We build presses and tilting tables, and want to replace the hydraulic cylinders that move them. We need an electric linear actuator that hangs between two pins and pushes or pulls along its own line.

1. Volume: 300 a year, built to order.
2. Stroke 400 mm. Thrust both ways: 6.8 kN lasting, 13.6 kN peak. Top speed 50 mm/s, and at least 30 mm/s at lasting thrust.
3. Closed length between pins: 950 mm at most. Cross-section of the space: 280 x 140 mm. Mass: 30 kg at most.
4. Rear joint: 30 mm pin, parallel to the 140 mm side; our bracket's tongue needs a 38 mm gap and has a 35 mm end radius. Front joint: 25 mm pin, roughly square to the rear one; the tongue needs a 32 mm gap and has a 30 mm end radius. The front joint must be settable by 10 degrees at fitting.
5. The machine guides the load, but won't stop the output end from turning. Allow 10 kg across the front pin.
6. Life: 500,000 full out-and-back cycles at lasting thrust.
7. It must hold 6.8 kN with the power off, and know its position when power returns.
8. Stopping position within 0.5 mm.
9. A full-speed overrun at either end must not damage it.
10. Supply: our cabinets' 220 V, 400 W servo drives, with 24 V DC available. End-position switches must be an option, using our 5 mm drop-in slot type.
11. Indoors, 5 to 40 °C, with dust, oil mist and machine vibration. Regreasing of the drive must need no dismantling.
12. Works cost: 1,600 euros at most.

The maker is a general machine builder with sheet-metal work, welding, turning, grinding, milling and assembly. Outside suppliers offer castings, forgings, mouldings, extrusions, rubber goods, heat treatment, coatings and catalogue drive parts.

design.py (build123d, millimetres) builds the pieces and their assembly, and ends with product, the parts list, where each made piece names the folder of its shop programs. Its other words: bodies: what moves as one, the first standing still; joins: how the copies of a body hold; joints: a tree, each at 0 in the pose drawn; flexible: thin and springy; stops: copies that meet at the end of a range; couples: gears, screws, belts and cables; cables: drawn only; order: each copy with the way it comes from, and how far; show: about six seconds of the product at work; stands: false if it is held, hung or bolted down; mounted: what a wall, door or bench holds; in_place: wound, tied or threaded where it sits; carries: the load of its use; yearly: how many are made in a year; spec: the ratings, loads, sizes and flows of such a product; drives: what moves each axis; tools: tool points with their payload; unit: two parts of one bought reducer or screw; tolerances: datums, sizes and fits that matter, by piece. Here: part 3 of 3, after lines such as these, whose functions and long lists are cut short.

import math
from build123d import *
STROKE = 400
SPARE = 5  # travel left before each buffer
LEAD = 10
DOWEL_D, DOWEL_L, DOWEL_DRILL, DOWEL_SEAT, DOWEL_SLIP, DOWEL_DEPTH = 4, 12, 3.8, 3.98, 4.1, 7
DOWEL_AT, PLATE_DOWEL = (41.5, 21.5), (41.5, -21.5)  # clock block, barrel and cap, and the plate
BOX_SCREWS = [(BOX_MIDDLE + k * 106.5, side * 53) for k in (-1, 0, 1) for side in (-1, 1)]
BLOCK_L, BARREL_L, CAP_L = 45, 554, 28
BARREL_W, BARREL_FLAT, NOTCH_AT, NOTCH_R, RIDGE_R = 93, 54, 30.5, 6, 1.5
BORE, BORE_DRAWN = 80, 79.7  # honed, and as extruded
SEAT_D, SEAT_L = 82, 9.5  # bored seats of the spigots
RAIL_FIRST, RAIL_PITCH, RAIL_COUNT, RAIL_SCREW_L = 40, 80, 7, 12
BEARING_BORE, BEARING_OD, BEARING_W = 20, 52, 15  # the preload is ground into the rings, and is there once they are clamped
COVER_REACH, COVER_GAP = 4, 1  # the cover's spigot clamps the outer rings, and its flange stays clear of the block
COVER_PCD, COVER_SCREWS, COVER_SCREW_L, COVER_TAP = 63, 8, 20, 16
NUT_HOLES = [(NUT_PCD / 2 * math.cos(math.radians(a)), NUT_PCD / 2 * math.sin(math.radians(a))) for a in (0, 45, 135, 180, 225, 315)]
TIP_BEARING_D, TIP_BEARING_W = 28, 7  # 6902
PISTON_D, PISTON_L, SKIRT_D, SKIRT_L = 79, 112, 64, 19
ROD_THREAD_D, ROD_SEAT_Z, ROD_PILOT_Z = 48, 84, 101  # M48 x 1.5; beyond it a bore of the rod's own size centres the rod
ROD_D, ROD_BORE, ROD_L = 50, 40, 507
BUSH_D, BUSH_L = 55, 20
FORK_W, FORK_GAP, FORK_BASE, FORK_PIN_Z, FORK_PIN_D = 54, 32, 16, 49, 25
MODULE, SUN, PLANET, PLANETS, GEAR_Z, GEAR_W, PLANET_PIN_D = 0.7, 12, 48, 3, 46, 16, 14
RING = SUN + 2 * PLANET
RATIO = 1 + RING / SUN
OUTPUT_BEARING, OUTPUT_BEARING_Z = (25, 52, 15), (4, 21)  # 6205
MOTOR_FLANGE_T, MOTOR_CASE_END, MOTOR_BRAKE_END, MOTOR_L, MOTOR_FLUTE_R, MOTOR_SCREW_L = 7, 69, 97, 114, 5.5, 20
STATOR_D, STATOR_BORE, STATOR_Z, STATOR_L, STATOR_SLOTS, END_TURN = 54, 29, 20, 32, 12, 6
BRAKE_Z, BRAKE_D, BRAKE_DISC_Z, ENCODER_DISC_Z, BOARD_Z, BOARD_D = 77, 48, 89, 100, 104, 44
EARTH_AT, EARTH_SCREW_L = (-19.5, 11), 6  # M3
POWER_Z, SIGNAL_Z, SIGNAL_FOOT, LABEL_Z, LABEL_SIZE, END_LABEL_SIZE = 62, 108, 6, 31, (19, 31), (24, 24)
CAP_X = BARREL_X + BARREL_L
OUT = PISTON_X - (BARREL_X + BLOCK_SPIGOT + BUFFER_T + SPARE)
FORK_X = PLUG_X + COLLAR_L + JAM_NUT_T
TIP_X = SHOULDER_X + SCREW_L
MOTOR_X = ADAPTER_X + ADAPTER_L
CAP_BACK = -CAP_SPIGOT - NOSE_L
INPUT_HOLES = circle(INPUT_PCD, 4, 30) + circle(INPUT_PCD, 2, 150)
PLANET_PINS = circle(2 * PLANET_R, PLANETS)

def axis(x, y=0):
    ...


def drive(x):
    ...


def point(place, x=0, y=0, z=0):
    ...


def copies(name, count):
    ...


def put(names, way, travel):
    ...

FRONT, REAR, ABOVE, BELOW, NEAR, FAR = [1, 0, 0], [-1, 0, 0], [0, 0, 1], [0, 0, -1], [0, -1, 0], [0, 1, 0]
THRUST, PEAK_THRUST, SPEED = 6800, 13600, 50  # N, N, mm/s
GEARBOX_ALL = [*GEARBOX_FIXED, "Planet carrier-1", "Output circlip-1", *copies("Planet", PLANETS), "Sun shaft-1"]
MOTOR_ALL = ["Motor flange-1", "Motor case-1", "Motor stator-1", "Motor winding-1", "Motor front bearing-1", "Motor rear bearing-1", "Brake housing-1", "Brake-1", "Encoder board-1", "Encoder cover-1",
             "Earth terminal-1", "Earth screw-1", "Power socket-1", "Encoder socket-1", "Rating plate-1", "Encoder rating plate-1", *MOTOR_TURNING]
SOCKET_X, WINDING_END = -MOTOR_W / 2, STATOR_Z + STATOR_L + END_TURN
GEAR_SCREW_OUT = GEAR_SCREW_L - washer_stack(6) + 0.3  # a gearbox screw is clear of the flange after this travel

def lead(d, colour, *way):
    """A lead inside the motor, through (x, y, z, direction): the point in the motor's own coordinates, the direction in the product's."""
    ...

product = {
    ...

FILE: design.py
    "joints": [
        {"name": "stroke", "type": "slide", "on": "frame", "moves": "rod", "at": point(axis(CAP_X)), "axis": FRONT, "range": [-OUT - SPARE, STROKE - OUT + SPARE]},
        {"name": "screw", "type": "hinge", "on": "frame", "moves": "screw", "at": point(axis(COVER_REACH + BEARING_W)), "axis": FRONT},
        {"name": "tip guide", "type": "hinge", "on": "screw", "moves": "tip guide", "at": point(axis(TIP_X + TIP_BEARING_W / 2)), "axis": FRONT},
        {"name": "carrier", "type": "hinge", "on": "frame", "moves": "carrier", "at": point(drive(OUTPUT_BEARING_Z[1])), "axis": FRONT},
        *[{"name": f"planet {k + 1}", "type": "hinge", "on": "carrier", "moves": f"planet {k + 1}", "at": point(drive(GEAR_Z + GEAR_W / 2), *p), "axis": FRONT} for k, p in enumerate(PLANET_PINS)],
        {"name": "rotor", "type": "hinge", "on": "frame", "moves": "rotor", "at": point(drive(MOTOR_X + STATOR_Z)), "axis": FRONT},
    ],
    "stops": [{"joint": "stroke", "at": -OUT - SPARE, "between": ["Piston-1", "Buffer-1"]}, {"joint": "stroke", "at": STROKE - OUT + SPARE, "between": ["Piston-1", "Buffer-2"]}],
    "couples": [  # the motor leads and the rod follows; listed from the rod back
        {"follows": "screw", "drive": "stroke", "ratio": -360 / LEAD, "between": ["Ball screw-1", "Ball nut-1"], "unit": True},
        {"follows": "carrier", "drive": "screw", "between": ["Drive pulley-1", "Screw pulley-1"], "belt": "Belt-1"},
        *[{"follows": f"planet {k + 1}", "drive": "carrier", "ratio": -RING / PLANET, "between": [f"Planet-{k + 1}", "Planet carrier-1"], "unit": True} for k in range(PLANETS)],
        {"follows": "rotor", "drive": "carrier", "ratio": RATIO, "between": ["Sun shaft-1", "Planet carrier-1"], "unit": True},
    ],
    "drives": [{"joint": "stroke", "by": ["Motor stator-1", "Motor rotor-1"], "rated": THRUST, "peak": PEAK_THRUST, "speed": SPEED, "brake": True}],
    # The rated load is 6.8 kN along the rod, and stands under "carries"; the payload here is what the fork may bear across the rod
    "tools": [{"on": "Fork-1", "at": point(axis(FORK_X + FORK_PIN_Z)), "payload_kg": 10}],
    "carries": [{"on": ["Fork-1"], "newtons": THRUST, "way": REAR}],
    # Rails, all from the servo drive in its own cabinet, which ends at the motor's two sockets:
    #   motor: 3 x 220 V, 2.8 A rated, 4.9 A at the torque limit; power socket, leads U, V, W (0.5 mm2) to the winding and earth to the case
    #   brake: 24 V DC, 0.3 A, from the drive's brake output; power socket, two leads to the coil
    #   encoder: 5 V DC, 0.15 A, its serial pair, and 3.6 V from the backup cell at the drive, which keeps the count of turns (65,536, against 533 in a stroke)
    #     while the supply is off; encoder socket, one screened lead of three pairs to the board's header
    #   ends of travel: the drive's position limits, 5 short of each buffer; the drive's two 24 V limit inputs take drop-in slot switches, an option that the magnet trips
    #   protection: the cabinet has the mains breaker and the earth bar; the drive trips on overload and limits the current
    #   stop button: at the cabinet; it cuts the drive's torque and the brake's supply
    "cables": [
        *[lead(1.4, colour, (SOCKET_X, y, POWER_Z + 1, FAR), (-22, y, WINDING_END, REAR)) for colour, y in (("red", -6), ("white", -4), ("black", 4))],
        lead(1.4, "green", (SOCKET_X, 6, POWER_Z + 2, FAR), (EARTH_AT[0], EARTH_AT[1] - 3, MOTOR_CASE_END - 0.8, FRONT)),
        *[lead(1.2, colour, (SOCKET_X, y, POWER_Z, FAR), (-21, y, MOTOR_CASE_END, FRONT), (-21, y, BRAKE_Z, FRONT)) for colour, y in (("brown", -1), ("blue", 1))],
        lead(3, "grey", (SOCKET_X - SIGNAL_FOOT, 0, SIGNAL_Z, FAR), (-14.5, 0, SIGNAL_Z, FAR)),
    ],
    "order": [
        put("Bearing block-1", ABOVE, 100),
        put("Dowel-1", REAR, 20), put("Dowel-2", FRONT, 20), put("Breather-1", BELOW, 20), put("O-ring-1", FRONT, 20), put("Buffer-1", FRONT, 20),
        put(["Thrust bearing outer ring-2", "Thrust bearing inner ring-2"], REAR, 60), put(["Thrust bearing outer ring-1", "Thrust bearing inner ring-1"], REAR, 40),
        put("Bearing cover-1", REAR, 30), put(copies("Cover screw, thread lock", COVER_SCREWS), REAR, 30),  # tightened crosswise to 3.5 N m and no more, as the cover's flange stands free
        {"group": "screw", "steps": [
            put(["Ball screw-1", "Ball nut-1"], ABOVE, 80), put("Grease nipple-1", ABOVE, 15),
            {"group": "piston", "steps": [put("Piston-1", ABOVE, 80), put("Guide shoe-1", NEAR, 20), put(copies("Shoe screw, thread lock", 2), NEAR, 25),
                                          {"put": [*copies("Wear band", 2), "Magnet strip-1"], "in_place": "wound"}]},
            put("@piston", FRONT, 470), put(copies("Nut screw, thread lock", len(NUT_HOLES)), REAR, 40),
            {"group": "tip", "steps": [put("Tip guide-1", ABOVE, 50), put(["Tip bearing inner ring-1", "Tip bearing outer ring-1"], REAR, 20), put("Bore circlip-1", REAR, 15)]},
            put("@tip", FRONT, 25), put("Shaft circlip-1", FRONT, 15), put("Bearing spacer-1", REAR, 110)]},
        put("@screw", FRONT, 120), put("Bearing spacer-2", REAR, 65), put("Lock nut-1", REAR, 50), put("Lock nut set screw-1", ABOVE, 50),  # the journal is a push fit in the bearings
        {"group": "rod", "steps": [put("Rod-1", ABOVE, 60), put("Rod plug-1", FRONT, 45), put("Plug set screw-1", BELOW, 15)]},
        put("@rod", FRONT, 380),  # turned home by the plug's flats, with the piston held by its slot
        {"group": "barrel", "steps": [put("Barrel-1", ABOVE, 100), {"put": ["Key rail-1"], "path": [[0, 2, 0], [560, 0, 0]]}, put(copies("Rail screw, thread lock", RAIL_COUNT), NEAR, 25),
                                      put("Grease port plug-1", ABOVE, 20)]},
        put("@barrel", FRONT, 750), put(copies("Tie rod", 4), FRONT, 600),
        {"group": "cap", "steps": [put("Front cap-1", ABOVE, 100), put("Rod seal-1", FRONT, 30), put("Wiper-1", FRONT, 20), put("Rod bush-1", REAR, 30),  # the seals are folded to go in
                                   put("Dowel-3", REAR, 25), put("O-ring-2", REAR, 20), put("Buffer-2", REAR, 20)]},
        put("@cap", FRONT, 200), put(copies("Tie rod nut", 4), FRONT, 30),
        {"group": "plate", "steps": [put("Box plate-1", ABOVE, 130), put("Nut plate-1", REAR, 20), put("Belt jack screw-1", NEAR, 30)]},  # the jack screw keeps the nut plate in its pocket
        put("@plate", REAR, 60), put(copies("Block screw", 4), REAR, 40),
        {"group": "geared motor", "steps": [put(GEARBOX_ALL, ABOVE, 100), put("Drive key-1", FAR, 15), put(copies("Input cover bolt", len(INPUT_HOLES)), FRONT, 80),
                                            put("Motor adapter-1", FRONT, 45), put(copies("Adapter screw", 4), FRONT, 50),
                                            put(MOTOR_ALL, FRONT, 40), put("Hub clamp bolt-1", ABOVE, 50), put("Access plug-1", ABOVE, 15),
                                            put(copies("Motor screw", 4), FRONT, 130)]},
        put("@geared motor", FRONT, 60),
        {"put": ["Gearbox screw-1", "Gearbox screw-2"], "path": [[GEAR_SCREW_OUT, 0, 0], [0, 0, 60]]}, {"put": ["Gearbox screw-3", "Gearbox screw-4"], "path": [[GEAR_SCREW_OUT, 0, 0], [0, 0, -60]]},
        put("Screw key-1", FAR, 15), put("Drive pulley-1", REAR, 50), {"put": ["Belt-1"], "in_place": "wound"}, put("Screw pulley-1", REAR, 50),  # the belt is hung over the drive pulley, and the other slides into it
        # The jack screw now draws the belt to 330 N a span (220 Hz when plucked), and the four gearbox screws are tightened
        put(copies("End washer", 2), REAR, 15), put(copies("End screw, thread lock", 2), REAR, 30),  # the motor's brake holds both shafts, with 15 N m or more
        {"group": "housing", "steps": [put("Belt housing-1", ABOVE, 130), put(["Dowel-4", "Dowel-5"], FRONT, 20), put("Dowel-6", REAR, 20)]},
        put("@housing", REAR, 60), put(copies("Housing screw", len(BOX_SCREWS)), FRONT, 30),
        put("Rear clevis-1", REAR, 20), put(copies("Clevis screw", 4), REAR, 40),
        put("Fork lock nut-1", FRONT, 40), put("Fork-1", FRONT, 30),
    ],
    "show": [{"move": {"stroke": STROKE - OUT}, "seconds": 3}, {"move": {"stroke": -OUT}, "seconds": 3.5}, {"move": {"stroke": 0}, "seconds": 1}],
    "stands": False,
    "mounted": ["Rear clevis-1"],
    "tolerances": {
        "Barrel": {"datums": [[(SEAT_D + BARREL_W) / 4, 0, 0], [SEAT_D / 2, 0, SEAT_L / 2], [*DOWEL_AT, DOWEL_DEPTH / 2]], "features": [{"at": [BORE / 2, 0, BARREL_L / 2], "size": "H9"}]},
        "Front cap": {"features": [{"at": [BUSH_D / 2, 0, CAP_BACK + BUSH_L / 2], "size": "H7"}]},
        "Bearing block": {"features": [{"at": [BEARING_OD / 2, 0, COVER_REACH + BEARING_W], "size": "H7"}]},
        "Piston": {"features": [{"at": [ROD_D / 2, 0, (ROD_PILOT_Z + PISTON_L) / 2], "size": "H7"}]},
    },
    "spec": {
        "grams": 23000,
        "volts": 220,
        "watts": 400,
        "rpm": 3000,
        "loads": [{"on": "Fork-1", "newtons": THRUST, "way": FRONT, "at": point(axis(FORK_X + FORK_PIN_Z))}],
    },
}
